We hire out power to building sites, events and factories during repairs, and our customers keep asking for one size up. I'd like you to design an enclosed diesel generator set for them: 400 V three-phase, 50 Hz, at least 500 kVA at power factor 0.8, for outdoor use all year, rain included, and full load at 40 °C. A full tank should last 8 hours at three-quarters load. Crews plug into IEC 60309 five-pin outlets of 16, 32, 63 and 125 A. The full load goes out through cables that arrive with M12 lugs. There must be an emergency stop that anyone can reach from outside. Sets often run near houses, so aim for 75 dB(A) at 7 m.

They travel a lot. Three must stand nose to tail on a 13.6 m trailer. Each may be 1.8 m wide at most, for site gates, and 2.8 m high, so that we stay under bridges. Sites lift them with a single crane hook, or with a forklift whose forks are 200 x 80 mm at 1,220 mm centres. Fully fuelled, a set may weigh 6.5 t.

We expect to build 120 a year, and the build cost should stay under 75,000 euros with everything in it. We're a normal maker of power equipment. We have our own machining, coil winding, welding, sheet-metal, paint and assembly shops. Outside suppliers do castings, forgings, pressings, extrusions, plastic and rubber mouldings, printed parts, and engines and electrical gear from the catalogue.

## Design

**What the brief asks in numbers**

500 kVA at 0.8 is 400 kW. I size the electrical side for 550 kVA: 550,000 / (√3 × 400) = 794 A. The engine is bought, a 12.9 L six of 470 kW at 1,500 rpm, which is 470,000 / 157 = 2,990 N m. Four poles at that speed give 50 Hz.

The trailer allows 13,600 / 3 = 4,533 mm a set. The heaviest load case is the lift. I budget 4.7 t empty; 775 L of fuel adds 0.65 t, then come oil, coolant and a small reserve. The lifting frame is designed for 56 kN, or 5.7 t.

**Fitting the train into 4.5 m**

Radiator, engine and alternator stand in line. A two-bearing alternator would need a second bearing and a flexible coupling between the machines, and only about 280 mm is free. So the alternator has one bearing, bolts to the engine's SAE 1 housing, and hangs the rotor's other end on the flywheel through four 1.2 mm spring-steel discs.

The switchgear cabinet could stand across the alternator's end. It is 248 mm deep and would block the air intake there, or use up the spare length. Width is easier, so it stands beside the alternator behind a door.

The silencer could lie on the roof. At 450 mm diameter on a 2,250 mm roof it reaches 2,700 mm, which leaves 100 mm for feet, outlet and rain cap. I put it across the bay in front of the radiator, in the outgoing air.

**One path for the air**

Air enters by grilles at the alternator's end and above the doors, and passes alternator and engine. A 900 mm fan pushes it through charge cooler and radiator into the silencer's bay, and it leaves by the roof. Blowing it straight out of the end would be simpler, but would send noise and heat at people. A bulkhead round the radiator stops hot air from returning.

I estimate 7 m³/s, still to be measured. The grilles have 0.68 m² of holes, so the air goes through them at about 10 m/s. Blades and a lined baffle behind the end grilles should stop rain and some of the noise. Doors, roof and several of the walls carry 25 mm of foam, or rock wool round the silencer.

**A tank that is also the deck**

The fuel lies between the skid's side plates, in a folded 3 mm tray above the fork tunnels. It is 2,581 x 1,354 x 232 mm inside. The filler and breather dip 9 mm under the lid, so about 31 L of air stays and 775 L of fuel goes in. The feed pipe ends 20 mm above the floor, which leaves about 705 L to use. At three-quarters of 400 kW the engine gives some 335 kW, losses and fan included; at 0.2 kg/kWh that is 67 kg, or 80 L, an hour.

**Hanging it from one hook**

Four lugs on the skid would need slings that press on the canopy's edges, or a spreader. Instead two posts rise from the skid to a beam with one eye over the centre of mass. The posts double as ladders.

The beam is a 200 x 110 mm channel of 6 mm sheet on a 220 x 20 mm plate, both of S355. At mid-span it sees 56,000 × 1,464 / 4 = 20.5 kN m, or about 116 MPa against a yield of 355, a factor of 3.1; a channel of S235 would have only 2.0. The weakest section is the bare plate between the beam's end and the post bolts: 28,000 N × 96 mm / 14,667 mm³ = 183 MPa, against a yield of 345.

The skid's sides are 6 mm plate, 525 mm high. With half the weight hanging 1.06 m out at each end, each side sees about 15 kN m, or 54 MPa.

**Letting the machines shake**

Engine and alternator stand on six rubber mounts, so whatever leaves them must flex. Copper braids take the current to the cabinet. Hump hoses take the charge air. The exhaust has an upright bellows on the turbine. The level pipe grows 1,410 × 17.5e-6 × 500 = 12 mm, and a second bellows in line takes that up.

**Carrying 794 A**

Copper bars of 50 x 10 mm run at 1.6 A/mm². The three phases pass current transformers; then all four poles pass an 800 A breaker and end in load bars drilled for M12 lugs. The four outlets branch off after the breaker, each with its own protection. They sit in a recess in the side wall, with the emergency button above them.

**What 120 a year and 75,000 euros decide**

Press tools for the canopy would be spread over too few sets. Walls, doors and roof are 2 mm DC01, laser-cut and folded, and the walls are bolted together with M8; a change costs a new file. The skid is laser-cut and folded plate and sawn flat bar, welded.

We have a winding shop, so we build the alternator rather than pay another maker's margin. Its barrel is 8 mm plate, rolled and welded. The adaptor with its air windows and the end bracket with its bearing seat are sand-cast iron, because a pattern is cheap enough at this number. On each, the faces that centre rotor and stator are turned in one set-up, so that the rotor runs true in its 2.5 mm gap.

The voltage regulator takes its power from the alternator's own terminals. That saves a separate supply, at a price named below.

**Bought parts**

Engine, radiator, charge cooler, hoses, bellows, mounts, bearing, breakers, controller, outlets, batteries, hinges and latches come from catalogues.

**Order of assembly**

1. Weld the tank and build the skid round it.
2. Fit tank fittings, mounts and batteries; lower the engine.
3. Build the alternator aside, slide it into the flywheel housing, and bolt the discs through the adaptor's windows.
4. Fit air cleaner, cooling pack and the wired cabinet.
5. Bolt on lifting frame and walls, then silencer and exhaust.
6. Close with roof, end panels and doors; run under load.

**Check against the brief**

- Power: met by calculation for the engine. 470 kW less about 15 for the fan, 24 of alternator loss and 3 for charging leaves about 428 kW against 400, and 413 with twice the fan power. How hot the alternator's windings run isn't shown and has to be worked out. The full 550 kVA is therefore only there at a power factor just under 0.8.
- Running time: met by calculation, 705 / 80 = 8.8 h. At three-quarters of 440 kW, the set's own full rating, it would be only about 8.1 h, too near to call on an assumed fuel use, which is to be measured.
- Length: met, 4,250 mm; three take 12.75 of 13.6 m.
- Width: met, 1,570 mm over the door buffers, under 1,800.
- Height: met, 2,450 mm with the rain flap shut and about 2,600 with it open, under 2,800.
- Mass: not shown yet. The budget's 5.7 t is under 6.5, but the pieces' masses have to be added up and the first set weighed.
- Forks: met, with tunnels 242 x 94 mm clear at 1,220 mm.
- Single hook: missed so far. Beam, plate and skid hold a steady pull by calculation, but the plate has too little in hand for jerks, and posts, eye, bolts and welds are still to be calculated; proof load and level hanging are to be tested.
- Outlets, M12 lugs and outside stop: met, with one outlet of each size, 13.5 mm holes in the load bars and the button 1.65 m up the side wall.
- Noise, rain, cold starts and full load at 40 °C: to be tested. The fan's tips run at 71 m/s and the grilles are fast, so noise is the likeliest trouble. Its level must be calculated before release, and the fan slowed or the grilles widened if it is over 75 dB(A); so must the heat in coolant and cabinet, which derates the 800 A breaker.
- Cost: not costed; quotes and shop hours must be added up against the 75,000 euros. Folded sheet, the home-built alternator and the simple regulator supply serve it.

Weak spots in the set as it is drawn:

- The lifting plate has a factor of 1.9 on yield, with no allowance for jerks or for a set that comes out heavier than its budget. Before any lift it must be 30 mm thick, with its post bolts 10 mm longer, for a factor of 4.2 there. The beam's middle then governs at just over 3 and needs its own check for jerks, and the frame must pass a proof load. How roof, gables and seals fit over the thicker plate has to be worked out; the model doesn't have it.
- In a short circuit the regulator loses its supply and the fault current decays, so the breaker settings must suit that. The controller also trips the breaker when the voltage collapses, after a delay that lets large motors start. That delay is missed so far: it must be worked out from the alternator's decay and the motors' starting dips, and set before any hire. The model has no value for it.
- The moulded filler pocket needs a tool that 120 a year repays slowly.
- Cover over the live bars is missed so far: behind their clear hood, 28 mm of the cable opening stays bare. Lifting the breaker's cover stops the engine, but taking off the control panel above it does not, so a closing strip must be fitted before any hire. Its size and fixing have to be worked out; the model doesn't have it.

design.py (build123d, millimetres) builds the pieces and their assembly, and ends with product, the parts list, where each made piece names the folder of its shop programs. Its other words: bodies: what moves as one, the first standing still; joins: how the copies of a body hold; joints: a tree, each at 0 in the pose drawn; stops: copies that meet at the end of a range; couples: gears, screws, belts and cables; followers: pushed along until they touch; cables: drawn only; order: each copy with the way it comes from, and how far; show: about six seconds of the product at work; yearly: how many are made in a year; spec: the ratings, loads, sizes and flows of such a product; drives: what moves each axis. Part 1 of 9:

FILE: design.py
"""Enclosed diesel generator set: 550 kVA, 440 kW, 400 V, 50 Hz at 1500 rpm."""

import math
from functools import cache

from build123d import *


# ---------------------------------------------------------------- sizes
# Whole set
HALF_L, HALF_W = 2065, 760
BASE_H, ROOF_Z = 530, 2250
SIDES = NEAR, FAR = -1, 1  # the sockets are on the near side
ENDS = FRONT, REAR = -1, 1  # the radiator is at the front, the air intake at the rear

# Skid
WEB_T, WEB_Y, RAIL_T, RAIL_W, FASCIA_Z = 6, 700, 5, 120, 393
WEB_R, RAIL_R = 8, 5
INNER_Y, RECESS = WEB_Y - WEB_T, HALF_W - WEB_Y
NOSE_X, NOSE_Z, NOSE_R, HEEL_X, TOE_Z, STRAP_X = 2125, 452, 38, 2020, 100, 1900
EYE_X, EYE_Z, EYE_D, EYE_RING_D = 1982, 56, 56, 100
STIFFENER_X, STIFFENER_W, STIFFENER_HOLE, STIFFENER_HOLE_Z = (-1710, -605, 605, 1710), 150, 60, (110, 278)
LIFT_X, FORK_PITCH, FORK_W, FORK_H = 390, 1220, 254, 100
FORK_X = (LIFT_X - FORK_PITCH / 2, LIFT_X + FORK_PITCH / 2)
FOOT_SPANS = ((-STRAP_X, FORK_X[0] - FORK_W / 2), (FORK_X[0] + FORK_W / 2, FORK_X[1] - FORK_W / 2), (FORK_X[1] + FORK_W / 2, STRAP_X))
APRON_Z, APRON_DEPTH = 275, 215
ENTRY_Y, ENTRY_Z, ENTRY_W, ENTRY_H, ENTRY_R = -570, 455, 176, 116, 46
EARTH_Y, EARTH_Z = -410, 470
EARTH_BOSS_D, EARTH_BOSS_H = 40, 15
DRAIN_X, DRAIN_Z = (-440, 1120, 1328), 370
FAR_DRAIN_X = DRAIN_X[:2]  # for the coolant, and the tank's vent
BOSS_D, BOSS_PILOT, BOSS_BODY, BOSS_H, BOSS_THREAD, BOSS_PITCH = 32, 31.6, 40, 18, 20, 1.5
TANK_X, TANK_Y, TANK_TOP, TANK_T = (-1000, 1600), 680, 335, 3
TANK_BAFFLE_X, BAFFLE_TAB_Y, BAFFLE_TAB_W = (-400, 140, 680, 1220), [200 * (k - 2.5) for k in range(6)], 40
TANK_END_X = [x - e * 8 for e, x in zip(ENDS, TANK_X)]
ULLAGE, VENT_PIPE_D, VENT_BORE, BLEED_D, BREATHER_H = 9, 16, 12, 1.5, 410  # filler and breather dip so far under the lid: 31 L of air stay
VALVE_Y, VALVE_Z, HAND_HOLE, HAND_HOLE_X = 610, 127, (220, 110), -1090  # the drain in the tank's end, above its floor and behind the far web
FLOOR_HOLE, REAR_FLOOR_HOLES = 25, [(210, 440 * (k - 1.5)) for k in range(4)]
INLET_Y, INLET_AXIS_Z, INLET_BOX, INLET_GLAND_L, INLET_SCREWS = 540, 40, (100, 70, 76), 25, [(0, s * 45) for s in SIDES]  # the mains inlet, on the alternator's bearer
DECK_Z, STUD_FLANGE_T = TANK_TOP + TANK_T, 1.5
STUD_Z = DECK_Z + STUD_FLANGE_T
PORT_X, PORT_Y = (760, 860, 1000, 1120), 520  # feed, return, level sender, breather
BEARER_TOP, PAD_T, PAD_W, PAD_L, PAD_R, PAD_PITCH = 465, 15, 110, 180, 8, 140
PAD_Z = BEARER_TOP + PAD_T
MOUNT_X, MOUNT_Y, MOUNT_H, FOOT_T = (-560, 575, 1480), 360, 65, 20
RADIATOR_FOOT_X, RADIATOR_FOOT_Y, RADIATOR_FOOT_T = -1060, 533, 12
RAIL_STRIP_T, DOUBLER_T, HOSE_STAND_T = 8, 15, 6
RAIL_STRIP_Z = BASE_H - RAIL_T - RAIL_STRIP_T
DECK_DUCT_W, DECK_DUCT_H, DECK_DUCT_L, CROSS_DUCT_X, CROSS_DUCT_Y, SIDE_DUCT_AT = 74, 22, 330, 1050, (-275, 65), (690, 310)
HEATER_LEAD_Y, HEATER_CLIP_X, HARNESS_Y, HARNESS_CLIP_X, HOSE_CLIP_Z = -600, (480, 900), 290, (200, 400), 470
HEATER_LEAD_D, HARNESS_D, FUEL_HOSE_D, CLIP_T, CLIP_REACH, STAND_STUDS = 9, 14, 18, 1.5, 20, [(s * 17, 28) for s in SIDES]

# Canopy
T, BEND = 2, 4  # sheet, and the outside radius of its bends
FLANGE, DEPTH, LIP, END_LIP, BOLT_IN = 44, 50, 22, 45, 25
LINING = 25
WALL_TOP = 2180
WALL_H = WALL_TOP - BASE_H
POST_W, POST_DEPTH, POST_T, POST_TOP = 220, 115, 4, 2070
BULKHEAD_X, ENGINE_HINGE_X, CONTROL_LATCH_X, CONTROL_HINGE_X = -1188, -572, 1106, 1852
POST_X = (LIFT_X - POST_W / 2, LIFT_X + POST_W / 2)
DISCHARGE_BAY, RADIATOR_BAY = (-HALF_L, BULKHEAD_X - T / 2), (BULKHEAD_X + T / 2, ENGINE_HINGE_X)
ENGINE_BAY, SOCKET_BAY = (ENGINE_HINGE_X, POST_X[0]), (POST_X[1], CONTROL_LATCH_X)
CONTROL_BAY, CORNER_BAY = (CONTROL_LATCH_X, CONTROL_HINGE_X), (CONTROL_HINGE_X, HALF_L)
SILL_Z, HEADER_Z = 690, 1872
DOOR_GAP, DOOR_DEPTH, DOOR_LIP = 3, 36, 18
DOOR_Z = (SILL_Z + DOOR_GAP, HEADER_Z - 2 * DOOR_GAP)
HINGE_Z, PIN_OUT, LEAF_T = (808, 1549, 1753), 8, 4
BUFFER_D, BUFFER_H, BUFFER_HOLE, BUFFER_AT = 18, 25, 8, {RADIATOR_BAY: (-885, 1240), CORNER_BAY: (2020, 1115)}
BOND_Z, DOOR_STUD_IN, FRAME_STUD_IN, RING_LUG_T, RING_LUG_L = 1650, 18, 36, 1, 22
FRAME_LEAF_HOLES, DOOR_LEAF_HOLES = ((-20, -25), (-20, 25)), ((28, -12), (28, 12), (64, 0))
FRAME_STRIP, DOOR_STRIP, HINGE_STRIP_T = (-32, -8), (14, 76), 5
LATCH_Z, LATCH_IN, LATCH_T, LATCH_PIVOT, LATCH_SWING = 1277, 95, 3, (36, -8), 30
FINGER_L, BOLT_W, BOLT_T, BOLT_THROW = 28, 24, 10, 14.5
LATCH_HOLES = [(u, v) for u in (-28, 48) for v in (-56, 56)]
WINDOW_W, WINDOW_Z = 320, (1521, 1753)
VENT, HEADER_GRID, HEADER_PITCH, HEADER_VENT_Z = 25, (20, 5), 32, 1988
LOUVRE_Z = (1925, 1995)
END_Y, END_PANEL_Z, END_GAP, END_PANEL_LIP = 543, (686, 2086), 2, 32
END_GRID, END_PITCH, END_VENT_Z = (31, 6), (29, 31), (850, 1070, 1513, 1733)
PLUG_Y, PLUG_Z, PLUG_D, PLUG_HOLE = 517, (736, 1386, 2036), 36, 26
BAFFLE_W, BAFFLE_H, BAFFLE_DEPTH, BAFFLE_BRIM = 930, 440, 220, 25
GUTTER_RISE, GUTTER_LAP, BAFFLE_WINDOW = 30, 20, (50, 180, -100, 190)
BLADE_DEPTH, BLADE_H, BLADE_HOOK = 72, 98, 12
# From the middle of two fields: each blade's foot lies at the lower edge of a row of holes, and the blade covers three rows
BLADE_Z = [s * (END_VENT_Z[1] - END_VENT_Z[0]) / 2 + (row - (END_GRID[1] - 1) / 2) * END_PITCH[1] - VENT / 2 for s in SIDES for row in (0, 3)]
GUTTER_Z = BLADE_Z[0] + 3  # its bend runs out at the lowest holes
STEP_W, STEP_H, STEP_PITCH, STEP_TOP, LOW_STEP_Z = 158, 166, 270, 1990, 550
STEP_Z = [STEP_TOP - k * STEP_PITCH for k in range(6)]
POST_BOLTS, POST_BOLT_IN, POST_FOOT_T, POST_HEAD_T = (-50, 0, 50), 28, 15, 20
BEAM_W, BEAM_H, BEAM_Y, BEAM_PLATE_T, LIFT_EYE_T = 200, 110, 630, 20, 25
SKIRT_Z, EAVE_Z, RIDGE_Y, ROOF_R = POST_TOP + BEAM_PLATE_T, 2184, 700, 4
TAPE_T, SHOULDER_L, SHOULDER_THREAD_L, CLINCH_SHANK = 4, 6, 9, 0.9
END_TAPE_T, END_TAPE_GAP, GABLE_TAPE_W, GABLE_GAP, UPSTAND_T, UPSTAND_H = 3, 2, 9, 2.8, 3, 50
ROOF_GAP = SHOULDER_L + CLINCH_SHANK - 2 * T  # the roof screws' shoulders seat on the clinch nuts, with the tape squeezed 28%
ROOF_Y = HALF_W + ROOF_GAP + T
FRONT_ROOF, REAR_ROOF = (-HALF_L, POST_X[0] + T), (POST_X[1] - T, HALF_L)
ROOF_SCREW_Z, GABLE_SCREW_Z = 2120, 2160
ROOF_SCREW_X = (-2025, -1677, -1329, -981, -633, -521, -146, 229, 557, 803, 1049, 1156, 1479, 1802, 1914, 2045)
FOOT_BOLT_X = (-1950, -1620, -1290, -1080, -720, -446, 154, 603, 1003, 1229, 1729, 1950)
END_BOLT_Y = (-610, -350, 350, 610)
WALL_SEAM_Z, DOOR_SEAM_Z, END_SEAM_Z = (690, 1230, 1770, 2030), (610, 1897, 2090), (610, 2140)
POST_SEAM_Z = (660, 1897)
SEAMS = {BULKHEAD_X: WALL_SEAM_Z, ENGINE_HINGE_X: DOOR_SEAM_Z, POST_X[0]: POST_SEAM_Z, POST_X[1]: WALL_SEAM_Z,
         CONTROL_LATCH_X: DOOR_SEAM_Z, CONTROL_HINGE_X: DOOR_SEAM_Z}
BOW_X, ROOF_LINING_X, ROOF_LINING_W = (-700, -190, 990, 1500), (-955, -445, 55, 740, 1245, 1760), 420
BOW_W, BOW_H, BOW_L = 60, 48, 2 * RIDGE_Y - 20
HATCH_X, HATCH_D, HATCH_PITCH, HATCH_GASKET_T, HATCH_SQUEEZE = -1090, 130, 140, 3, 0.5
ROOF_GRILLE_X, ROOF_GRILLE_T, OUTLET_PITCH, OUTLET_MESH, OUTLET_GRID = -1626, 5, 34, 29, (20, 38)
GRILLE_BAR_T, GRILLE_BAR_H, GRILLE_BAR_WEBS = 8, 40, (-4, 2, 6)  # the bars lie under these webs, clear of the tail pipe
CLINCH_HOLE = {4: 5.4, 5: 6.4, 6: 8.7}
WASHERS = {12: (13, 24, 2.5)}  # bore, outside, thickness
PITCH = {4: 0.7, 5: 0.8, 6: 1, 8: 1.25, 10: 1.5, 12: 1.75, 16: 2}

# Fittings on the socket panel
FITTING_X = 848
PLATE_Z, PLATE_W, PLATE_H, PLATE_T = 1769, 126, 96, 1
STOP_Z, STOP_CUP_D, STOP_DEPTH, STOP_PITCH, STOP_STROKE = 1654, 88, 42, 82, 6
WELL_Z, WELL_W, WELL_H, WELL_DEPTH, FRAME_W, FRAME_H = 1231, 158, 644, 110, 222, 700
FRAME_HOLES = [(u, v * 225) for u in (-97, 97) for v in (-1.5, -0.5, 0.5, 1.5)]
# IEC 60309, five poles: the plug's shroud outside and inside, pin circle, pin, length of the shroud, key
CEE = {16: (56.1, 48.8, 26.5, 5, 37, 4.9), 32: (63.4, 55.6, 30.3, 6, 45, 6.5), 63: (69.5, 61.5, 36.5, 8, 67, 6), 125: (81.5, 72.5, 42.5, 10, 71, 6)}
# Sockets: height, lid, length of the collar, pitch of the screws
SOCKETS = {16: (1457, 84, 45, 68), 32: (1324, 94, 53, 76), 63: (1177, 106, 80, 88), 125: (1004, 120, 86, 102)}
LID_T, LID_SWING, SOCKET_FLANGE_T = 12, 100, 6
SOCKET_BACK, SOCKET_BOX_X, SOCKET_BOX_DEPTH, SOCKET_BOX_T, SOCKET_BOX_LIP = 45, (-WELL_W / 2, 171), 190, 3, 24
SOCKET_BOX_SCREWS = [(x + e * 15, s * 220) for e, x in zip(ENDS, SOCKET_BOX_X) for s in SIDES]
CORNER_GAP, BOX_EARTH_AT = 0.2, (50, -301)
POCKET_Z, POCKET_W, POCKET_H, POCKET_T, POCKET_TILT, POCKET_RIM_H, RIM_T = 699, 156, 212, 3, 22, 258, 4
POCKET_ROOT_R = 1.2  # under the rim
POCKET_HOLES = [(-68, -117), (68, -117), (-92, 0), (92, 0), (-68, 117), (68, 117)]
NECK_DROP, NECK_IN, NECK_D, NECK_CIRCLE, FILLER_Y = 22, 48, 50, 76, -540
NECK_T, NECK_TAIL, NECK_TOP, NECK_FLANGE, CAP_SEAT, CAP_THREAD, CAP_PITCH = 3, 70, 22, 90, 10, 56, 3

# Engine, from the face of its flywheel housing
FACE_X, CRANK_Z = 650, 900
FOOT_DROP = CRANK_Z - PAD_Z - MOUNT_H
SAE_BORE, SAE_CIRCLE = 511.2, 530.2  # SAE 1 housing
DISC_D, DISC_CIRCLE, DISC_X = 466.7, 438.15, -25.4  # SAE 14 flywheel
BLOCK_X, SUMP_Z, HEAD_Z, COVER_Z = (-1210, -150), -130, 430, 590
CYLINDER_X = [-273 - 163 * k for k in range(6)]
JOURNAL_D, BELT_X, BELT_T = 120, (-1328, -1292), 5
CRANK_WHEEL, CHARGE_WHEEL, FAN_WHEEL = (0, 0, 110), (300, 230, 40), (0, 420, 110)  # y, z, radius
FAN_X, FAN_D, FAN_BLADES, FAN_CIRCLE = -1450, 900, 9, 105
FILTER_Y, FILTER_Z, OIL_FILTER_X, FUEL_FILTER_X = 275, 200, (-830, -690), (-840, -980)
STARTER_Y, STARTER_Z, STARTER_PITCH = 290, 20, 150
STARTER_RELAY_AT, STARTER_RELAY_H, STARTER_RELAY_PITCH = (-630, 210, 0), 45, 96
ECU_AT, ECU_PITCH, HEATER_AT, HEATER_PITCH = (-590, 150, 320), (240, 150), (-436, -210, -30), 130
CHARGE_BOLTS, CHARGE_X = ((190, 185), (190, 275)), -1240
GUARD_X, GUARD_BOLTS, GUARD_BOSS_D = -1350, ((-145, 210), (-125, -150), (80, 210), (185, -40)), 24
GUARD_Y, GUARD_Z, GUARD_BACK_BOLTS, FAN_SPACER_D = (-185, 395), (-185, 555), ((135, 135), (50, 270)), 136
BELT_SLACK, BELT_TAKE_UP = 18, 12  # the charging alternator slides in to take the belt, and out to tension it
TURBO_Y, TURBO_Z, TURBINE_X, COMPRESSOR_X, OUTLET_X, INLET_D = -320, 640, -740, -570, -900, 127
AIR_D, AIR_Y, AIR_Z, WATER_D, HOSE_WALL = 88.9, 495, 654, 60, 5
CHARGE_GAP, CHARGE_LAP, CHARGE_CLIP_IN, CHARGE_CLIP_W, BEAD_D, BEAD_W, BEAD_IN = 30, 46, 24, 19, 93, 5, 3
HOSE_GRIP = 0.6  # a hose's bore is so much under its spigot
INTAKE_PIPE_X, INTAKE_LAP, INTAKE_BEND_R, INTAKE_BEND_WALL, BLOW_BY_X, BLOW_BY_HOLE = (COMPRESSOR_X + 140, 95), 45, 115, 10, -100, 16
TOP_WATER, LOW_WATER = (-1150, 240, 700), (-1340, -260, -220)
CLEANER_X, CLEANER_Y, CLEANER_D, SHELF_Z, SHELF_T = 220, (-140, 340), 380, 380, 8
SHELF_BOLTS = [(x, y) for x in (-120, -60) for y in (-70, 70)]
SHELF_SADDLE_X, SHELF_SADDLE_BOLT_Y = CLEANER_X + 190, (0, 150)
CLEANER_BOLTS = [(CLEANER_X + u, y) for u in (-150, 150) for y in (-50, 220)]
COOLER_Y, HEAD_Y, FUEL_RAIL_Y, FUEL_RAIL_Z, FUEL_RAIL_D = -185, -165, 215, 590, 32
SHIELD_T, SHIELD_X, SHIELD_Y, SHIELD_Z = 1.5, (-1130, -230), -275, (360, 415, 512)
SHIELD_BOLTS = [(-930 + 160 * k, 378) for k in range(4)]
HOOD_X, HOOD_Y, HOOD_Z, HOOD_BRIM, HOOD_FOOT_Z = (-1035, -660), -447, (440, 900), 32, 528
HOOD_BOLTS = [(x + e * 18, z) for e, x in zip(ENDS, HOOD_X) for z in (542, 574)]
SENSOR_THREAD, SENSOR_PITCH, SENSOR_REACH, SENSOR_H, PICK_UP_R, PICK_UP_REACH = 16, 1.5, 12, 45, 300, 47  # the pick-up ends 1 off the ring gear

# Alternator, from the same face
ADAPTOR_L, FRAME_END, RING_T, RING_D, RING_BORE, RING_CIRCLE = 240, 1090, 23, 746, 635, 712
BARREL_BORE, BARREL_T, ADAPTOR_D, ADAPTOR_WALL, EAR_ANGLES = 665, 8, 652, 12, (45, 135)
BARREL_D = BARREL_BORE + 2 * BARREL_T
SPIGOT_L, SPIGOT_PLAY, BOLT_FLANGE_T, SAE_D, SAE_FLANGE_T, ADAPTOR_NECK = 6, 0.1, 20, 564, 15, (68, 250)
BRACKET_WEB, BRACKET_HUB, BRACKET_LIP, BRACKET_EYE = (FRAME_END + 5, FRAME_END + BOLT_FLANGE_T), (1078, 1130), 1136, 132
BRACKET_LIP_T, VENT_D, VENT_CIRCLE, VENTS = 13, 86, 484, 15
IMPELLER_D, IMPELLER_PLATE, IMPELLER_END, VANE_H, VANES = 570, (140, 148), 220, 60, 13
AIR_BAFFLE_X, AIR_BAFFLE_R, AIR_BAFFLE_BEND, AIR_BAFFLE_CIRCLE, AIR_BAFFLE_TAP_DEPTH = 214, (212, 270, 284, 315), 4, 611, 13  # radii: eye, dish, brim, rim
FOOT_SADDLE_X, FOOT_Y, FRAME_EARTH_AT = 70, (230, 395), (-290, -285)
LANDING_W, LANDING_T, LANDING_X, SADDLE_T, FOOT_SADDLE_T, SADDLE_Y, CHEEK_Y, SADDLE_TAP_DEPTH = 30, 25, (365, 855), 20, 12, 210, 200, 22
CORE_X, CORE_D, CORE_BORE, AIR_GAP = (385, 855), 625, 420, 2.5
STATOR_SLOTS = (48, 14, 214, 254, 4)  # count, width, inner and outer radius of the winding, mouth
POLE_W, SHOE_W, YOKE_R, SHOE_R, COIL_BUILD = 130, 230, 108, 160, 40
SHOE_ARC_R, SUPPORT_D, SUPPORT_Y, SUPPORT_OUT = 197, 22, 42, 52
HUB_SEAT, CORE_SEAT, BEARING_BORE, EXCITER_SEAT, PRESS, SHRINK = 110, 125, 70, 65, 0.06, 0.09
HUB_CIRCLE, DISC_T, DISCS, CLAMP_T, HUB_END = 170, 1.2, 4, 10, 110
HUB_D, HUB_NECK_D, HUB_FLANGE_T, DISC_BORE = 216, 148, 40, 80
HUB_X = DISC_X + DISCS * DISC_T
DISC_PILOT_X, DISC_PILOT_PLAY = (DISC_X - 8, HUB_X + 2), 0.03
KEY_W, KEY_H, KEY_SUNK, HUB_KEY_X, CORE_KEY_X, KEY_L = 28, 16, 10, 100, 620, 200
BEARING_X, BEARING_D, BEARING_W = 1085, 150, 35  # 6314
BEARING_PLAY, O_RING_CORD, O_RING_GROOVE = 0.03, 3, (4, 2.4)  # H7; the groove is so wide and deep
EXCITER_X, EXCITER_D, EXCITER_BORE, EXCITER_GAP, FIELD_SCREW_L = (1165, 1215), 350, 240, 0.8, 16
FIELD_SLOTS, ARMATURE_SLOTS = (12, 30, 124, 157, 10), (18, 13, 90, 115, 3)
ARMATURE_OVERHANG, ARMATURE_FLARE, BANDING_W, BANDING_T, PULLER_CIRCLE = 24, 2, 14, 1.2, 102
RECTIFIER_X, DIODE_CIRCLE, COWL_X, COWL_BORE = (1243, 1251), 140, (1112, 1305), 630
RECTIFIER_D, RECTIFIER_PILOT, CARRIER_CIRCLE, CARRIER_TAP_DEPTH, SINK_T, SINK_SCREW_ANGLE = 180, 24, 46, 12, 6, 78
SINK_FACE = RECTIFIER_X[1] + SINK_T
LEAD_GROOVE_R, LEAD_GROOVE_W, LEAD_GROOVE_X = 24, 12, (BEARING_X - 55, RECTIFIER_X[1] + 6)
JOURNAL_FIT, CIRCLIP_D, CIRCLIP_T, CIRCLIP_GROOVE = 0.02, 67, 2.5, 2.65  # m5; DIN 471
DAMPER_D, DAMPER_R, DAMPER_ANGLES, DAMPER_RING_T, WEDGE_L, WEDGE_PITCH = 10, 194, (-21, -7, 7, 21), 6, 60, 240
SCREEN_X, SCREEN_T, SCREEN_GAP, SCREEN_SCREW_X, SCREEN_ANGLE = (84, 208), 1.5, 6, 146, 67.5
BOX_X, BOX_L, BOX_W, BOX_Z, BOX_H, SADDLE_PITCH = MOUNT_X[2] - FACE_X, 400, 480, 355, 220, 340
BOARD_Y, BOARD_T, SPACER_H, BOX_BOLT_Y = -110, 20, 48, (-180, 180)
TERMINAL_D, TERMINAL_BODY_D, TERMINAL_HEAD_D, TERMINAL_HEAD_T, TERMINAL_TIP, TERMINAL_THREAD_L = 12, 25, 32, 5, 60, 24
LUG_SEAT = BOARD_T + 2  # the studs' shoulders stand proud of the board
BOARD_Z = BOX_Z + T + SPACER_H
LEAD_HOLE, LEAD_HOLE_R, LEAD_ANGLES = (860, 985, 40, 160), 20, (60, 83)
POLE_X = [70 * (k - 1.5) for k in range(4)]  # N, L1, L2, L3
PALM_T, LUG_D, LUG_L, EARTH_PALM_T, EARTH_LUG_END = 10, 38, 110, 8, (0, -32, 60)
PALM_END, LINK_HUMP, LINK_HUMP_H = 22, (258, 280, 314, 336), 60
LINK_Z = CRANK_Z + BOARD_Z + LUG_SEAT + PALM_T
DUCT_W, DUCT_H, DUCT_PITCH = 300, 80, (330, 70)
LID_HOLES = [(u, v) for u in (-150, 0, 150) for v in (-BOX_W / 2 + 14, BOX_W / 2 - 14)]
REGULATOR_AT, REGULATOR_PITCH = (-70, 150), (115, 80)

# Cooling pack, from the shroud's seat on the fan's axis
PACK_X, FAN_Z = -960, CRANK_Z + FAN_WHEEL[1]
CORE_Y, CORE_Z, PACK_DEPTH, SHROUD_DEPTH, FAN_RING_BORE = 530, 520, 212, 80, FAN_D + 24
SPIGOT_X, SPIGOT_Z, LOW_SPIGOT_Y, RADIATOR_SEAL_T = 60, 580, -330, 22
SHROUD_BOLTS = [(y, z) for y in (-560, 560) for z in (-450, 0, 450)]
COOLER_BOLT_X, COOLER_BOLT_Z = -45, (-400, 400)
GUARD_R, GUARD_H, GUARD_ANGLES = 500, 118, (-67.5, -22.5, 22.5, 67.5)
GUARD_PITCH, GUARD_RIB_ANGLES = 10, (-84, -45, 0, 45, 84)
STAY_Y, STAY_W, STAY_T, STAY_PITCH, STAY_LEAN, STAY_LUG_T = CORE_Y + 50, 40, 4, 1200, 20, 10
STAY_FOOT = (MOUNT_X[0] - 40, BEARER_TOP + 40)
STAY_HEAD = (STAY_FOOT[0] - STAY_PITCH * math.sin(math.radians(STAY_LEAN)) - PACK_X, STAY_FOOT[1] + STAY_PITCH * math.cos(math.radians(STAY_LEAN)) - FAN_Z)
BOTTLE_AT, BOTTLE, BOTTLE_CAP_H, BOTTLE_TAB_T = (-140, -100), (120, 90, 280), 40, 5
BOTTLE_BOLTS = [(BOTTLE_AT[0] + 35, BOTTLE_AT[1] + s * (BOTTLE[2] / 2 + 18)) for s in SIDES]

# Exhaust
PIPE_D, PIPE_T, ELBOW_R, RUN_Z = 139.7, 3, 190, 2100
FLANGE_D, FLANGE_T, FLANGE_CIRCLE, FLANGE_HOLE, GASKET_T = 240, 12, 200, 18, 2  # drilled to EN 1092-1, DN125 PN 6
FOLD_PITCH, FOLD_W, FOLD_H, RUN_BELLOWS_L, JACKET_START, STUB_L, STUB_GAP, SLEEVE_L = 14, 8, 9, 260, 15, 55, 2, 90
RISER_X, JOINT_Z, BELLOWS_L = FACE_X + OUTLET_X, RUN_Z - ELBOW_R - FLANGE_T, 230
TURBINE_TOP = JOINT_Z - BELLOWS_L - 2 * GASKET_T
HANGER_W, HANGER_H, HANGER_T, HANGER_X, HANGER_BOLT_X, HANGER_HOLE = 50, 150, 3, (125, 735), (605, 710), 13.5  # from the riser's axis
HANGER_FOOT_T = POST_TOP - HANGER_H - JOINT_Z - FLANGE_T
SILENCER_X, SILENCER_Z, SILENCER_D, SILENCER_Y, SILENCER_END_T = -1660, 1575, 450, 580, 4
EAR_BOLTS, SLING_Z, STACK_TOP, FLAP_PIVOT = ((-28, -280), (28, -280)), 260, 2425, (-92, 12)
GUIDE_D, GUIDE_L, GUIDE_START, GUIDE_PLAY = 198, 50, 6, 2
LAGGING_D, LAGGING_SHORT, BAND_X = PIPE_D + 50, GUIDE_START + GUIDE_L, (-1020, -570)
NOTCH_D, NOTCH_Z = GUIDE_D + GUIDE_PLAY, RUN_Z + GUIDE_PLAY / 2  # the guide lies on the notch's floor
WOOL_L, WOOL_T, LINER_T, LINER_SLOT, LINER_GRID, LINER_PITCH = 394, 25, 1, (4, 80), (96, 4), 92
LINER_D = SILENCER_D - 2 * T - 2 * WOOL_T
NOTCH_SCREWS = [(TURBO_Y + s * 120, RUN_Z - FAN_Z + 70) for s in SIDES]
TRANSFER_D, TRANSFER_X, PIPE_MOUTH_Z = 114.3, 130, SILENCER_Z + 195
TRANSFER_HOLE, TRANSFER_HOLE_Z, CHARGE_BEND_R = 16, [50 * k for k in range(-3, 4)], 180

# Cabinet, from the foot of its back
CABINET_AT, CABINET_W, CABINET_H, CABINET_DEPTH = (1480, -400, 720), 660, 1110, 248
CABINET_FLOOR_T, MEMBRANE_T, LEG_T, LEG_X, LEG_BOLT_Y = 4, 3, 8, 270, (-190, -70)
PANEL_Y, PANEL_T, PANEL_BOLTS = -19, 6, [(x, z) for x in (-270, 270) for z in (70, 1050)]
GEAR_Y = PANEL_Y - PANEL_T
COVER_SPLIT, COVER_SCREW_X, COVER_SCREW_Z = 660, 315, (40, 330, 620, 700, 1070)
BREAKER_Y, BREAKER_Z, BREAKER_W, BREAKER_H, BREAKER_PITCH = -135, 328, 280, 276, (140, 160)
BRACKET_SCREWS = [(x, z) for x in (-185, 185) for z in (230, 530)]
BAR_W, BAR_T, BAR_Y, BAR_HOLE, BAR_END = 50, 10, -165, 13.5, 20
TERMINAL_Z, LUG_Y, TAB_Z = (BREAKER_Z - 118, BREAKER_Z + 118), -85, LINK_Z - CABINET_AT[2]
CT_Z, CT_HOLES = 520, ((30, -28), (-30, 28))
BAR_BEND_R, LOAD_BAR_HOLES, BAR_WASHER_T = 12, (0, -70, -110), 3
TAP_DROP, TAP_LUG_END, SENSE_Z = 36, (18, 0, 26), 565
FEED_SHIELD_W, FEED_SHIELD_TOP, BRACKET_Z = 300, 648, (195, 565)
BREAKER_DEPTH, SHIELD_SCREWS = 103, [(s * 70, 25 - BREAKER_H / 2) for s in SIDES]
TOGGLE_OUT, TOGGLE_SWING = 95, 40
RAIL_Y, RAIL_Z, TERMINAL_RAIL_Z, RAIL_L, RAIL_SCREW_X = -192, 730, 1010, 480, (-200, 200)
STAND_SCREWS = [(x, RAIL_Z) for x in (-270, 270)]
# On the front rail: place, width, poles
MODULES = {"fuses": (-201, 72, 4), 16: (-128, 72, 4), 32: (-56, 72, 4), 63: (16, 72, 4), 125: (107, 108, 4), 10: (180, 36, 2), "mains": (217, 36, 2)}
MODULE_HALF, COMBED, COMB_PIN, COMB_PIN_Z = 44, (16, 32, 63), (4, 12), (10, 11.5)
CHARGER_AT, CHARGER_PITCH, RELAY_AT, RELAY_PITCH = (-170, 860), (150, 80), (170, 860), (130, 80)
RELAY_SIZE, RELAY_R, RELAY_T, RELAY_STAND = (144, 94), 2, 1.6, 10
RELAY_TERMINALS = {"supply": (-38, 39), "controller": (-64, 0), "outputs": (64, 0), "stop": (22, -39)}
CONTROLLER_Z, CONTROLLER_PITCH, KEY_SWITCH_X = 910, (232, 120), -190
EARTH_BAR_SCREWS, EARTH_LEAD_X, EARTH_BAR_T, EARTH_WAYS = [(-262, 130), (-262, 550)], -140, 10, [35 * k for k in range(-5, 6)]
EARTH_BAR_AT, MAIN_WAY, NEUTRAL_WAY = [sum(pair) / 2 for pair in zip(*EARTH_BAR_SCREWS)], EARTH_WAYS[3], EARTH_WAYS[-1]
NEUTRAL_LINK_W, NEUTRAL_LINK_X, NEUTRAL_LINK_Z = 32, -182, EARTH_BAR_AT[1] + NEUTRAL_WAY
EARTH_CORES = {"inlet": (0, 4), 125: (6, 10), 16: (4, 4), 32: (7, 5), 63: (8, 7)}  # way on the earth bar, diameter
CORE_LUG_T, CORE_LUG_L, CORE_LUG_D = 3, 30, 12
CORE_LUG_END = (CORE_LUG_L, 0, CORE_LUG_D / 2 + 0.5)
TIE_X, TIE_Y, TIE_W = (-200, 200), 30 - CABINET_DEPTH, 60
GLAND_Y = -110
TRUNKING_W, TRUNKING_Y, TRUNKING_Z, TRUNKING_RIVETS = 40, -48, (420, 1020), [(0, 250 * k) for k in (-1, 0, 1)]
INTERLOCK_X, INTERLOCK_SIZE, PLUNGER_OUT = 210, (30, 50, 16), 8
INTERLOCK_SCREWS = [(s * 10, PLUNGER_OUT + 20) for s in SIDES]
CLEAT_Y, CLEAT_Z, CLEAT_T, CABINET_EYE_T = -154, -80, 3, 4
GLANDS = {"stop": (934, 20), 16: (737, 25), 32: (604, 32), 63: (457, 40), 125: (284, 63), "engine": (190, 25), "battery": (130, 20), "mains": (88, 20), "heater": (45, 20)}  # height, thread
SHEATHS = {16: 15, 32: 20, 63: 27, 125: 38}  # H07RN-F 5G2.5, 5G6, 5G16, 5G35

# Batteries
POSTS = {-1: 17.9, 1: 19.5}  # battery post - and +
BATTERY, BATTERY_X, BATTERY_Y, TRAY_H, TRAY_T, STRAP_T = (353, 175, 190), (-230, 135), 495, 60, 6, 3
TRAY_Z, STRAP_SPAN, STRAP_BOLT_Y, POST_AT, ISOLATOR_X, ISOLATOR_PITCH = DECK_Z + TRAY_H, BATTERY[1] + 2 * STRAP_T + 0.6, 110, (145, -55), 372, 84
STRAP_W, STRAP_PAD_T, STRAP_SQUEEZE, BATTERY_PLAY = 30, 8, 1.5, 4
BATTERY_FUSE, BATTERY_FUSE_Y, BATTERY_FUSE_SCREWS = (52, 30, 34), 100, [(e * 33, 0) for e in ENDS]

# ---------------------------------------------------------------- sketches and features
CUT = Mode.SUBTRACT
WAY = {"x": Vector(1, 0, 0), "y": Vector(0, 1, 0), "z": Vector(0, 0, 1)}
X, Y, Z = WAY.values()


def rounded(points, radii, closed):
    """The lines and arcs through corners with these radii."""
    corners = []
    for k, (p, r) in enumerate(zip(points, radii)):
        if r:
            a, b = (points[k - 1] - p).normalized(), (points[(k + 1) % len(points)] - p).normalized()
            half = math.radians(a.get_angle(b)) / 2
            corners.append([p + a * (r / math.tan(half)), p + (a + b).normalized() * (r / math.sin(half) - r), p + b * (r / math.tan(half))])
        else:
            corners.append([p])
    edges = []
    for corner, following in zip(corners, corners[1:] + corners[:closed]):
        if len(corner) == 3:
            edges.append(Edge.make_three_point_arc(*corner))
        if (following[0] - corner[-1]).length > 1e-6:
            edges.append(Edge.make_line(corner[-1], following[0]))
    return Wire(edges)


def outline(corners):
    """A sketch inside corners (u, v) or (u, v, radius)."""
    return Face(rounded([Vector(c[:2]) for c in corners], [c[2] if len(c) > 2 else 0 for c in corners], True))


def symmetric(half):
    """A sketch from the corners of its right half."""
    return outline([*half, *[(-c[0], *c[1:]) for c in reversed(half) if c[0]]])


def rect(u0, u1, v0, v1, r=0):
    return outline([(u0, v0, r), (u1, v0, r), (u1, v1, r), (u0, v1, r)])


def pad(w, h, r=0, at=(0, 0)):
    return rect(at[0] - w / 2, at[0] + w / 2, at[1] - h / 2, at[1] + h / 2, r)


def disc(d, at=(0, 0), bore=0):
    return Pos(*at) * Face(Wire.make_circle(d / 2), [Wire.make_circle(bore / 2)] if bore else [])


def corners_of(w, h, at=(0, 0)):
    return [(at[0] + u * w / 2, at[1] + v * h / 2) for u in (-1, 1) for v in (-1, 1)]


def polar(r, angle):
    return r * math.cos(math.radians(angle)), r * math.sin(math.radians(angle))


def circle_of(d, n, start=0):
    return [polar(d / 2, start + 360 * k / n) for k in range(n)]


def around(sketch, n, start=0):
    return [Rot(Z=start + 360 * k / n) * sketch for k in range(n)]


def folded(path, t=T, r=T):
    """The section of a folded sheet that lies to the left of path; r, or a corner's third number, is the inside radius."""
    points = [Vector(p[:2]) for p in path]
    lefts = [Z.cross(b - a).normalized() for a, b in zip(points, points[1:])]
    face, back = [], []
    for given, p, a, b in zip(path, points, lefts[:1] + lefts, lefts + lefts[-1:]):
        turn, inside = a.cross(b).Z, given[2] if len(given) > 2 else r
        q = p + (a + b) * (t / (1 + a.dot(b)))
        face.append((p.X, p.Y, inside + t * (turn > 0) if abs(turn) > 1e-9 else 0))
        back.append((q.X, q.Y, inside + t * (turn < 0) if abs(turn) > 1e-9 else 0))
    return outline(face + back[::-1])


def channel(w, h, t, r):
    """A channel with its back on v = 0 and its legs toward +v, or toward -v if h is negative."""
    path = [(-w / 2, h), (-w / 2, 0), (w / 2, 0), (w / 2, h)]
    return folded(path if h > 0 else path[::-1], t, r)


def hat(w, h, brim, t=T, r=T):
    """A hat section, w over its legs, that stands on v = 0."""
    return folded([(w / 2 + brim, t), (w / 2, t), (w / 2, h), (-w / 2, h), (-w / 2, t), (-w / 2 - brim, t)], t, r)


def prism(sketch, axis, start, end, mode=Mode.ADD, at=Location()):
    """Extrudes a sketch, or several, along an axis. Their u, v are y, z along x; x, z along y; x, y along z."""
    plane = {"x": Plane.YZ.offset(start), "y": Plane.XZ.offset(-start), "z": Plane.XY.offset(start)}[axis]
    faces = [at * plane.location * face for face in (sketch if isinstance(sketch, list) else [sketch])]
    extrude(faces, end - start, dir=way_of(at, WAY[axis]), mode=mode)


def holes(d, places, axis, start, end, at=Location()):
    prism([disc(d, place) for place in places], axis, start, end, CUT, at)


def grille(opening, pitch, count, heights):
    """Fields of punched openings in the sheet on y = 0."""
    field = pad(pitch[0] * count[0], pitch[1] * count[1])
    webs = Face(field.outer_wire(), [pad(*opening, at=tuple(at.position)).outer_wire() for at in GridLocations(*pitch, *count)])
    prism([Pos(0, z) * field for z in heights], "y", 0, T, CUT)
    prism([Pos(0, z) * webs for z in heights], "y", 0, T)


def turned(profile, axis="x", at=Location(), mode=Mode.ADD):
    """Revolves corners (along, radius) or (along, radius, fillet) about an axis."""
    place = at * Plane(origin=(0, 0, 0), x_dir=WAY[axis], z_dir=Y if axis == "z" else Z).location
    revolve(place * outline(profile), Axis(at.position, way_of(at, WAY[axis])), mode=mode)


def bevelled(profile):
    """The profile with a chamfer in place of each fillet: the edges of bought units."""
    points, corners = [Vector(c[:2]) for c in profile], []
    for k, corner in enumerate(profile):
        ends = [points[k] + (points[(k + s) % len(points)] - points[k]).normalized() * (0.6 * corner[2]) for s in SIDES] if len(corner) > 2 else [points[k]]
        corners += [(p.X, p.Y) for p in ends]
    return corners


def dome(d, rim, high):
    """A screw's head on z = 0: a rim under a spherical crown."""
    radius = (d * d / 4 + (high - rim) ** 2) / (2 * (high - rim))
    revolve(Plane.XZ * (disc(2 * radius, (0, high - radius)) & rect(0, d / 2, 0, 2 * high)), Axis.Z)


def blind_thread(d, depth, at):
    """A tapped hole, drilled three pitches deeper, under the place at."""
    core, floor = (d - PITCH[d]) / 2, -depth - 3 * PITCH[d]
    turned([(0, 0), (0, d / 2), (-depth, d / 2), (-depth, core), (floor, core), (floor - 0.6 * core, 0)], "z", at, CUT)


def piped(points, d, bore=0, r=0, mode=Mode.ADD):
    """Sweeps a round bar or tube through points, with bends of radius r."""
    points = [Vector(p) for p in points]
    path = rounded(points, [0, *[r] * (len(points) - 2), 0], False)
    sweep(Plane(points[0], z_dir=points[1] - points[0]).location * disc(d, bore=bore), path, mode=mode)


def way_of(place, way=Z):
    return (place * Pos(way)).position - place.position


def facing(point, way):
    """A place whose z points along way."""
    return Plane(origin=point, z_dir=way).location


def middle(span):
    return (span[0] + span[1]) / 2


def length(span):
    return span[1] - span[0]


def within(values, span):
    return [v for v in values if span[0] < v < span[1]]


def flat_plate(sketch, t, *drilled):
    """A plate on z = 0 with sets of holes (d, places)."""
    with BuildPart() as plate:
        prism(sketch, "z", 0, t)
        for d, places in drilled:
            holes(d, places, "z", 0, t)
    return plate.part


def mirrored(piece, about=Plane.YZ):
    with BuildPart() as other:
        add(piece)
        mirror(about=about, mode=Mode.REPLACE)
    return other.part


def rim(u, outward, lip, depth=DEPTH, flange=FLANGE):
    """The corners (along, deep) of a pan's edge, from its tip: a plain flange, or one with a lip outward (+) or inward (-)."""
    deep = depth - T if lip > 0 else depth
    return [(u + outward * lip, deep), (u, deep), (u, 0)] if lip else [(u, flange), (u, 0)]


def pan(width, z0, z1, left=0, right=0, bottom=0, top=0, depth=DEPTH, flange=FLANGE):
    """A sheet pan with its face on y = 0 and four flanges toward +y."""
    half = width / 2
    with BuildPart() as sheet:
        upright = rim(z1, 1, top, depth, flange) + rim(z0, -1, bottom, depth, flange)[::-1]
        prism(folded([(deep, z) for z, deep in upright]), "x", -half + BEND, half - BEND)
        if top or bottom:
            clear = max(abs(top), abs(bottom)) + 1
            prism([rect(s * (half - clear), s * half, depth - BEND - T, depth) for s in SIDES], "z", z0 - clear, z1 + clear, CUT)
        prism(folded(rim(-half, -1, left, depth, flange) + rim(half, 1, right, depth, flange)[::-1]), "z", z0 + BEND, z1 - BEND)
    return sheet.part


# ---------------------------------------------------------------- datums of the modules
SET = Pos(FACE_X, 0, CRANK_Z)
BOX = SET * Pos(BOX_X, 0, BOX_Z)
PACK = Pos(PACK_X, 0, FAN_Z)
SILENCER = Pos(SILENCER_X, 0, SILENCER_Z)
STACK = Pos(SILENCER_X, -TURBO_Y, STACK_TOP)
CABINET = Pos(CABINET_AT)
BULKHEAD = Pos(BULKHEAD_X, 0, FAN_Z)
BEARING = SET * facing((BEARING_X, 0, 0), X)
PIPE_RUN = facing((SILENCER_X + ELBOW_R + RUN_BELLOWS_L, TURBO_Y, RUN_Z), X)
STUB = Pos(SILENCER_X, TURBO_Y, RUN_Z - ELBOW_R - STUB_L)
NECK_SEAT = Pos(0, -NECK_DROP, -NECK_IN) * Rot(X=-POCKET_TILT)
# The sensors' ports on the engine and the radiator: z points outward
OIL_PORT, COOLANT_PORT, LEVEL_PORT = facing((-760, 210, 0), Y), facing((TOP_WATER[0], TOP_WATER[1] + 50, 520), Y), facing((-90, 380, CORE_Z + 50), X)
PICK_UP_PORT = facing((-107, *polar(PICK_UP_R, 45)), (0, *polar(1, 45)))


def in_wall(side, x, z):
    """A panel's place in a long wall: y points inward."""
    return Pos(x, side * HALF_W, z) * Rot(Z=90 + 90 * side)


def in_end(end, z):
    return Pos(end * HALF_L, 0, z) * Rot(Z=90 * end)


def on_wall(side, x, z, toward=1):
    """A fitting's place on a long wall: z points outward."""
    return Plane(origin=(x, side * HALF_W, z), x_dir=X * toward, z_dir=Y * side).location


def in_cabinet(x, y, z):
    """A device's place in the cabinet: z points to the front, y up."""
    return CABINET * Pos(x, y, z) * Rot(X=90)


# ---------------------------------------------------------------- skid and tank
def skid_web(drains):
    inner_end, knee = HALF_L - RAIL_T, WEB_R + WEB_T
    with BuildPart() as web:
        prism(symmetric([(HEEL_X, 0, knee), (NOSE_X, TOE_Z, knee), (NOSE_X, FASCIA_Z), (inner_end, FASCIA_Z), (inner_end, BASE_H - RAIL_T)]), "y", -WEB_T / 2, WEB_T / 2)
        prism([pad(FORK_W, 2 * FORK_H, knee, (x, 0)) for x in FORK_X], "y", -WEB_T, WEB_T, CUT)
        holes(EYE_D, [(e * EYE_X, EYE_Z) for e in ENDS], "y", -WEB_T, WEB_T)
        holes(BOSS_D, [(x, DRAIN_Z) for x in drains], "y", -WEB_T, WEB_T)
    return web.part


def make_skid_web():
    return skid_web(DRAIN_X)


def make_far_skid_web():
    with BuildPart() as web:
        add(skid_web(FAR_DRAIN_X))
        prism(pad(*HAND_HOLE, 35, (HAND_HOLE_X, VALVE_Z)), "y", -WEB_T, WEB_T, CUT)  # for the tank's drain valve
    return web.part


def make_top_rail():
    with BuildPart() as rail:
        prism(folded([(RAIL_W, -40), (RAIL_W, 0), (0, 0), (0, FASCIA_Z - BASE_H)], RAIL_T, RAIL_R), "x", RAIL_T - HALF_L, HALF_L - RAIL_T)
        holes(10, [(x, BOLT_IN) for x in FOOT_BOLT_X], "z", -RAIL_T, 0)
        holes(17.5, [(LIFT_X + u, POST_BOLT_IN) for u in POST_BOLTS], "z", -RAIL_T, 0)
    return rail.part


def make_far_top_rail():
    return mirrored(make_top_rail())


def make_rail_strip():  # welded under the top rail, it holds the threads for the canopy
    half = RAIL_STRIP_T / 2
    with BuildPart() as strip:
        prism(rect(FOOT_BOLT_X[0] - BOLT_IN, FOOT_BOLT_X[-1] + BOLT_IN, RAIL_T + RAIL_R, RECESS), "z", -half, half)
        holes(8, [(x, BOLT_IN) for x in FOOT_BOLT_X], "z", -half, half)
        holes(17.5, [(LIFT_X + u, POST_BOLT_IN) for u in POST_BOLTS], "z", -half, half)
    return strip.part


def skid_foot(span):
    return flat_plate(pad(length(span), RECESS), WEB_T)


def make_front_foot():
    return skid_foot(FOOT_SPANS[0])


def make_middle_foot():
    return skid_foot(FOOT_SPANS[1])


def make_rear_foot():
    return skid_foot(FOOT_SPANS[2])


def make_nose_strap():
    path = [(STRAP_X - NOSE_X, 0), (HEEL_X - NOSE_X, 0), (0, TOE_Z), (0, NOSE_Z, NOSE_R), (HALF_L - NOSE_X, NOSE_Z)]
    with BuildPart() as strap:
        prism(folded(path, WEB_T, WEB_R), "y", -RECESS / 2, RECESS / 2)
    return strap.part


def make_eye_ring():
    return flat_plate(disc(EYE_RING_D, bore=EYE_D), WEB_T)


def make_stiffener():
    with BuildPart() as stiffener:
        prism(channel(STIFFENER_W, RECESS, RAIL_T, RAIL_R), "z", WEB_T, FASCIA_Z)
        legs = [rect(s * STIFFENER_W / 2, s * (STIFFENER_W / 2 - RAIL_T), RAIL_T + RAIL_R, RECESS) for s in SIDES]
        prism(legs, "z", FASCIA_Z, RAIL_STRIP_Z)  # they carry the top rail
        holes(STIFFENER_HOLE, [(0, z) for z in STIFFENER_HOLE_Z], "y", 0, RAIL_T)
        holes(110, [(0, FASCIA_Z + 22), (0, -30)], "y", 0, RAIL_T)
    return stiffener.part


def make_fork_tunnel():
    with BuildPart() as tunnel:
        prism(Pos(0, FORK_H) * channel(FORK_W, -FORK_H, WEB_T, WEB_R), "y", -HALF_W, HALF_W)
        mouth = [(HALF_W, 0), (HALF_W, FORK_H), (HALF_W - 30, FORK_H), (HALF_W - 30, FORK_H - 20)]
        prism([outline([(s * y, z) for y, z in mouth]) for s in SIDES], "x", -FORK_W, FORK_W, CUT)
    return tunnel.part


def end_plate(entry):
    with BuildPart() as plate:
        prism(folded([(0, BASE_H - APRON_Z), (0, 0), (APRON_DEPTH, 0)], RAIL_T, RAIL_R), "x", -INNER_Y, INNER_Y)
        prism(rect(-HALF_W, HALF_W, FASCIA_Z - APRON_Z, BASE_H - APRON_Z), "y", 0, RAIL_T)
        if entry:
            prism(pad(ENTRY_W, ENTRY_H, ENTRY_R, (ENTRY_Y, ENTRY_Z - APRON_Z)), "y", 0, RAIL_T, CUT)
            holes(13, [(EARTH_Y, EARTH_Z - APRON_Z)], "y", 0, RAIL_T)
    return plate.part


def make_front_plate():
    return end_plate(False)

def make_rear_plate():
    return end_plate(True)


def make_earth_boss():  # its face stays bare
    return flat_plate(disc(EARTH_BOSS_D, bore=12), EARTH_BOSS_H)


def make_entry_grommet():
    with BuildPart() as grommet:
        prism(pad(ENTRY_W + 26, ENTRY_H + 26, ENTRY_R + 13), "y", -5, 0)
        fillet(grommet.faces().sort_by(Axis.Y)[0].edges(), 3)
        prism(pad(ENTRY_W, ENTRY_H, ENTRY_R), "y", 0, RAIL_T + 5)
        prism(pad(ENTRY_W - 8, ENTRY_H - 8, ENTRY_R - 4), "y", -5, RAIL_T + 5, CUT)
    return grommet.part


def make_end_ledge():
    return flat_plate(rect(RAIL_W - HALF_W, HALF_W - RAIL_W, RAIL_T, RAIL_T + 60), 2 * RAIL_T, (8, [(y, BOLT_IN) for y in END_BOLT_Y]))


def make_cross_member():
    with BuildPart() as member:
        prism(folded([(-50, 0), (0, 0), (0, APRON_Z), (-50, APRON_Z)], RAIL_T, RAIL_R), "x", -INNER_Y, INNER_Y)
    return member.part


def make_bearer():
    with BuildPart() as bearer:
        prism(channel(160, -100, WEB_T, WEB_R), "y", -INNER_Y, INNER_Y)
        holes(5, INLET_SCREWS, "z", -WEB_T, 0, Pos(0, INLET_Y))
    return bearer.part


def pad_holes():
    return [(0, s * PAD_PITCH / 2) for s in SIDES]


def make_mount_pad():
    return flat_plate(pad(PAD_W, PAD_L, PAD_R), PAD_T, (12, pad_holes()))


def make_front_floor():  # rain from the roof outlet drains by its holes
    return flat_plate(rect(RAIL_T - HALF_L - TANK_X[0], 0, -INNER_Y, INNER_Y), TANK_T, (FLOOR_HOLE, corners_of(400, 900, (-550, 0))))


def make_rear_floor():  # spray from the air intake drains by its holes
    return flat_plate(rect(0, HALF_L - RAIL_T - TANK_X[1], -INNER_Y, INNER_Y), TANK_T, (FLOOR_HOLE, REAR_FLOOR_HOLES))


def make_tank_tray():
    with BuildPart() as tray:
        prism(channel(2 * TANK_Y, TANK_TOP - FORK_H, TANK_T, TANK_T), "x", *TANK_X)
    return tray.part


def make_tank_end():
    with BuildPart() as end:
        prism(symmetric([(TANK_Y - TANK_T, TANK_T, TANK_T), (TANK_Y - TANK_T, TANK_TOP - FORK_H)]), "x", -TANK_T / 2, TANK_T / 2)
    return end.part


def make_tank_drain_end():
    with BuildPart() as end:
        add(make_tank_end())
        holes(BOSS_D, [(VALVE_Y, VALVE_Z - FORK_H)], "x", -TANK_T, TANK_T)
    return end.part


def make_tank_baffle():  # its tabs are welded tight in the lid's slots, and stay the lid
    half, top, clip = TANK_Y - TANK_T, TANK_TOP - FORK_H, 45
    with BuildPart() as baffle:
        prism(symmetric([(half - clip, TANK_T), (half, clip), (half, top - clip), (half - clip, top)]), "x", -TANK_T / 2, TANK_T / 2)
        prism([rect(y - BAFFLE_TAB_W / 2, y + BAFFLE_TAB_W / 2, top, top + TANK_T) for y in BAFFLE_TAB_Y], "x", -TANK_T / 2, TANK_T / 2)
        holes(100, [(y, top / 2) for y in (-400, 0, 400)], "x", -TANK_T, TANK_T)
    return baffle.part


def make_tank_lid():
    with BuildPart() as lid:
        prism(rect(*TANK_X, -INNER_Y, INNER_Y), "z", 0, TANK_T)
        holes(BOSS_D, [(x, PORT_Y) for x in PORT_X], "z", 0, TANK_T)
        holes(NECK_D, [(FITTING_X, FILLER_Y)], "z", 0, TANK_T)
        prism([pad(TANK_T + 0.3, BAFFLE_TAB_W + 0.5, 0, (x, y)) for x in TANK_BAFFLE_X for y in BAFFLE_TAB_Y], "z", 0, TANK_T, CUT)
    return lid.part


def make_tank_spigot():
    return flat_plate(disc(NECK_D, bore=NECK_D - 6), ULLAGE + 70)


def make_weld_boss():
    bore, pilot, body = BOSS_THREAD / 2, BOSS_PILOT / 2, BOSS_BODY / 2
    with BuildPart() as boss:
        turned([(0, bore), (0, pilot - 0.5), (0.5, pilot), (TANK_T, pilot), (TANK_T, body), (BOSS_H - 1, body), (BOSS_H, body - 1), (BOSS_H, bore)], "z")
    return boss.part


def hexagon(flats):
    return outline(circle_of(flats / math.cos(math.radians(30)), 6))


def screw_in_fitting():
    """The M20 x 1.5 thread and hexagon of plugs and tank fittings."""
    prism(disc(BOSS_THREAD), "z", -14, 0)
    prism(hexagon(24), "z", 0, 9)


def make_drain_plug():
    with BuildPart() as plug:
        screw_in_fitting()
    return plug.part


def make_drain_valve():  # drawn shut; its capped outlet points to +x
    with BuildPart() as valve:
        screw_in_fitting()
        turned([(9, 0), (9, 11), (16, 16), (48, 16, 5), (48, 5), (54, 5), (54, 0)], "z")
        prism(pad(56, 12, 5), "z", 54, 62)
        prism(disc(20, (0, 32)), "x", 0, 45)
        prism(Pos(0, 32) * hexagon(24), "x", 45, 57)
    return valve.part


def make_fuel_standpipe():
    with BuildPart() as pipe:
        screw_in_fitting()
        prism(disc(12), "z", -230, 40)
        holes(9, [(0, 0)], "z", -230, 40)
    return pipe.part


def make_level_sender():
    with BuildPart() as sender:
        screw_in_fitting()
        prism(disc(16), "z", -240, 0)
        prism(disc(44), "z", 9, 30)
    return sender.part


def make_tank_breather():  # fuel shuts its dip tube at 775 L and the nozzle cuts off; the air above leaves slowly by the bleed hole as the fuel warms
    mouth = -BOSS_H - ULLAGE
    with BuildPart() as breather:
        screw_in_fitting()
        prism(disc(VENT_PIPE_D), "z", mouth, BREATHER_H)
        prism(hexagon(24), "z", BREATHER_H - 20, BREATHER_H)
        holes(VENT_BORE, [(0, 0)], "z", mouth, BREATHER_H)
        holes(BLEED_D, [(0, 2 - BOSS_H)], "x", 0, VENT_PIPE_D)
    return breather.part


def make_vent_plug():  # the breather's pipe ends in it, outside the far web and under the top rail
    with BuildPart() as plug:
        screw_in_fitting()
        holes(VENT_BORE, [(0, 0)], "z", -BOSS_H, BOSS_H)
    return plug.part


def make_cabinet_leg():  # the load cables pass its window
    height = CABINET_AT[2] - CABINET_FLOOR_T - DECK_Z
    with BuildPart() as leg:
        prism(folded([(25, height), (-30, height), (-30, 0), (25, 0)], LEG_T, 1.5 * LEG_T), "y", -100, 100)
        prism(pad(150, 220, 30, (0, 160)), "x", -30, 0, CUT)
        holes(8, [(0, y - middle(LEG_BOLT_Y)) for y in LEG_BOLT_Y], "z", height - LEG_T, height)
    return leg.part


def make_cleat_rail():  # the load and earth cables are strapped to it
    half = LEG_X + 30 - LEG_T
    with BuildPart() as rail:
        prism(folded([(0, 40), (0, 0), (30, 0)], CLEAT_T, CLEAT_T), "x", -half, half)
        prism([pad(8, 16, 4, (35 * (k + 0.5), 24)) for k in range(-5, 5)], "y", 0, CLEAT_T, CUT)
    return rail.part
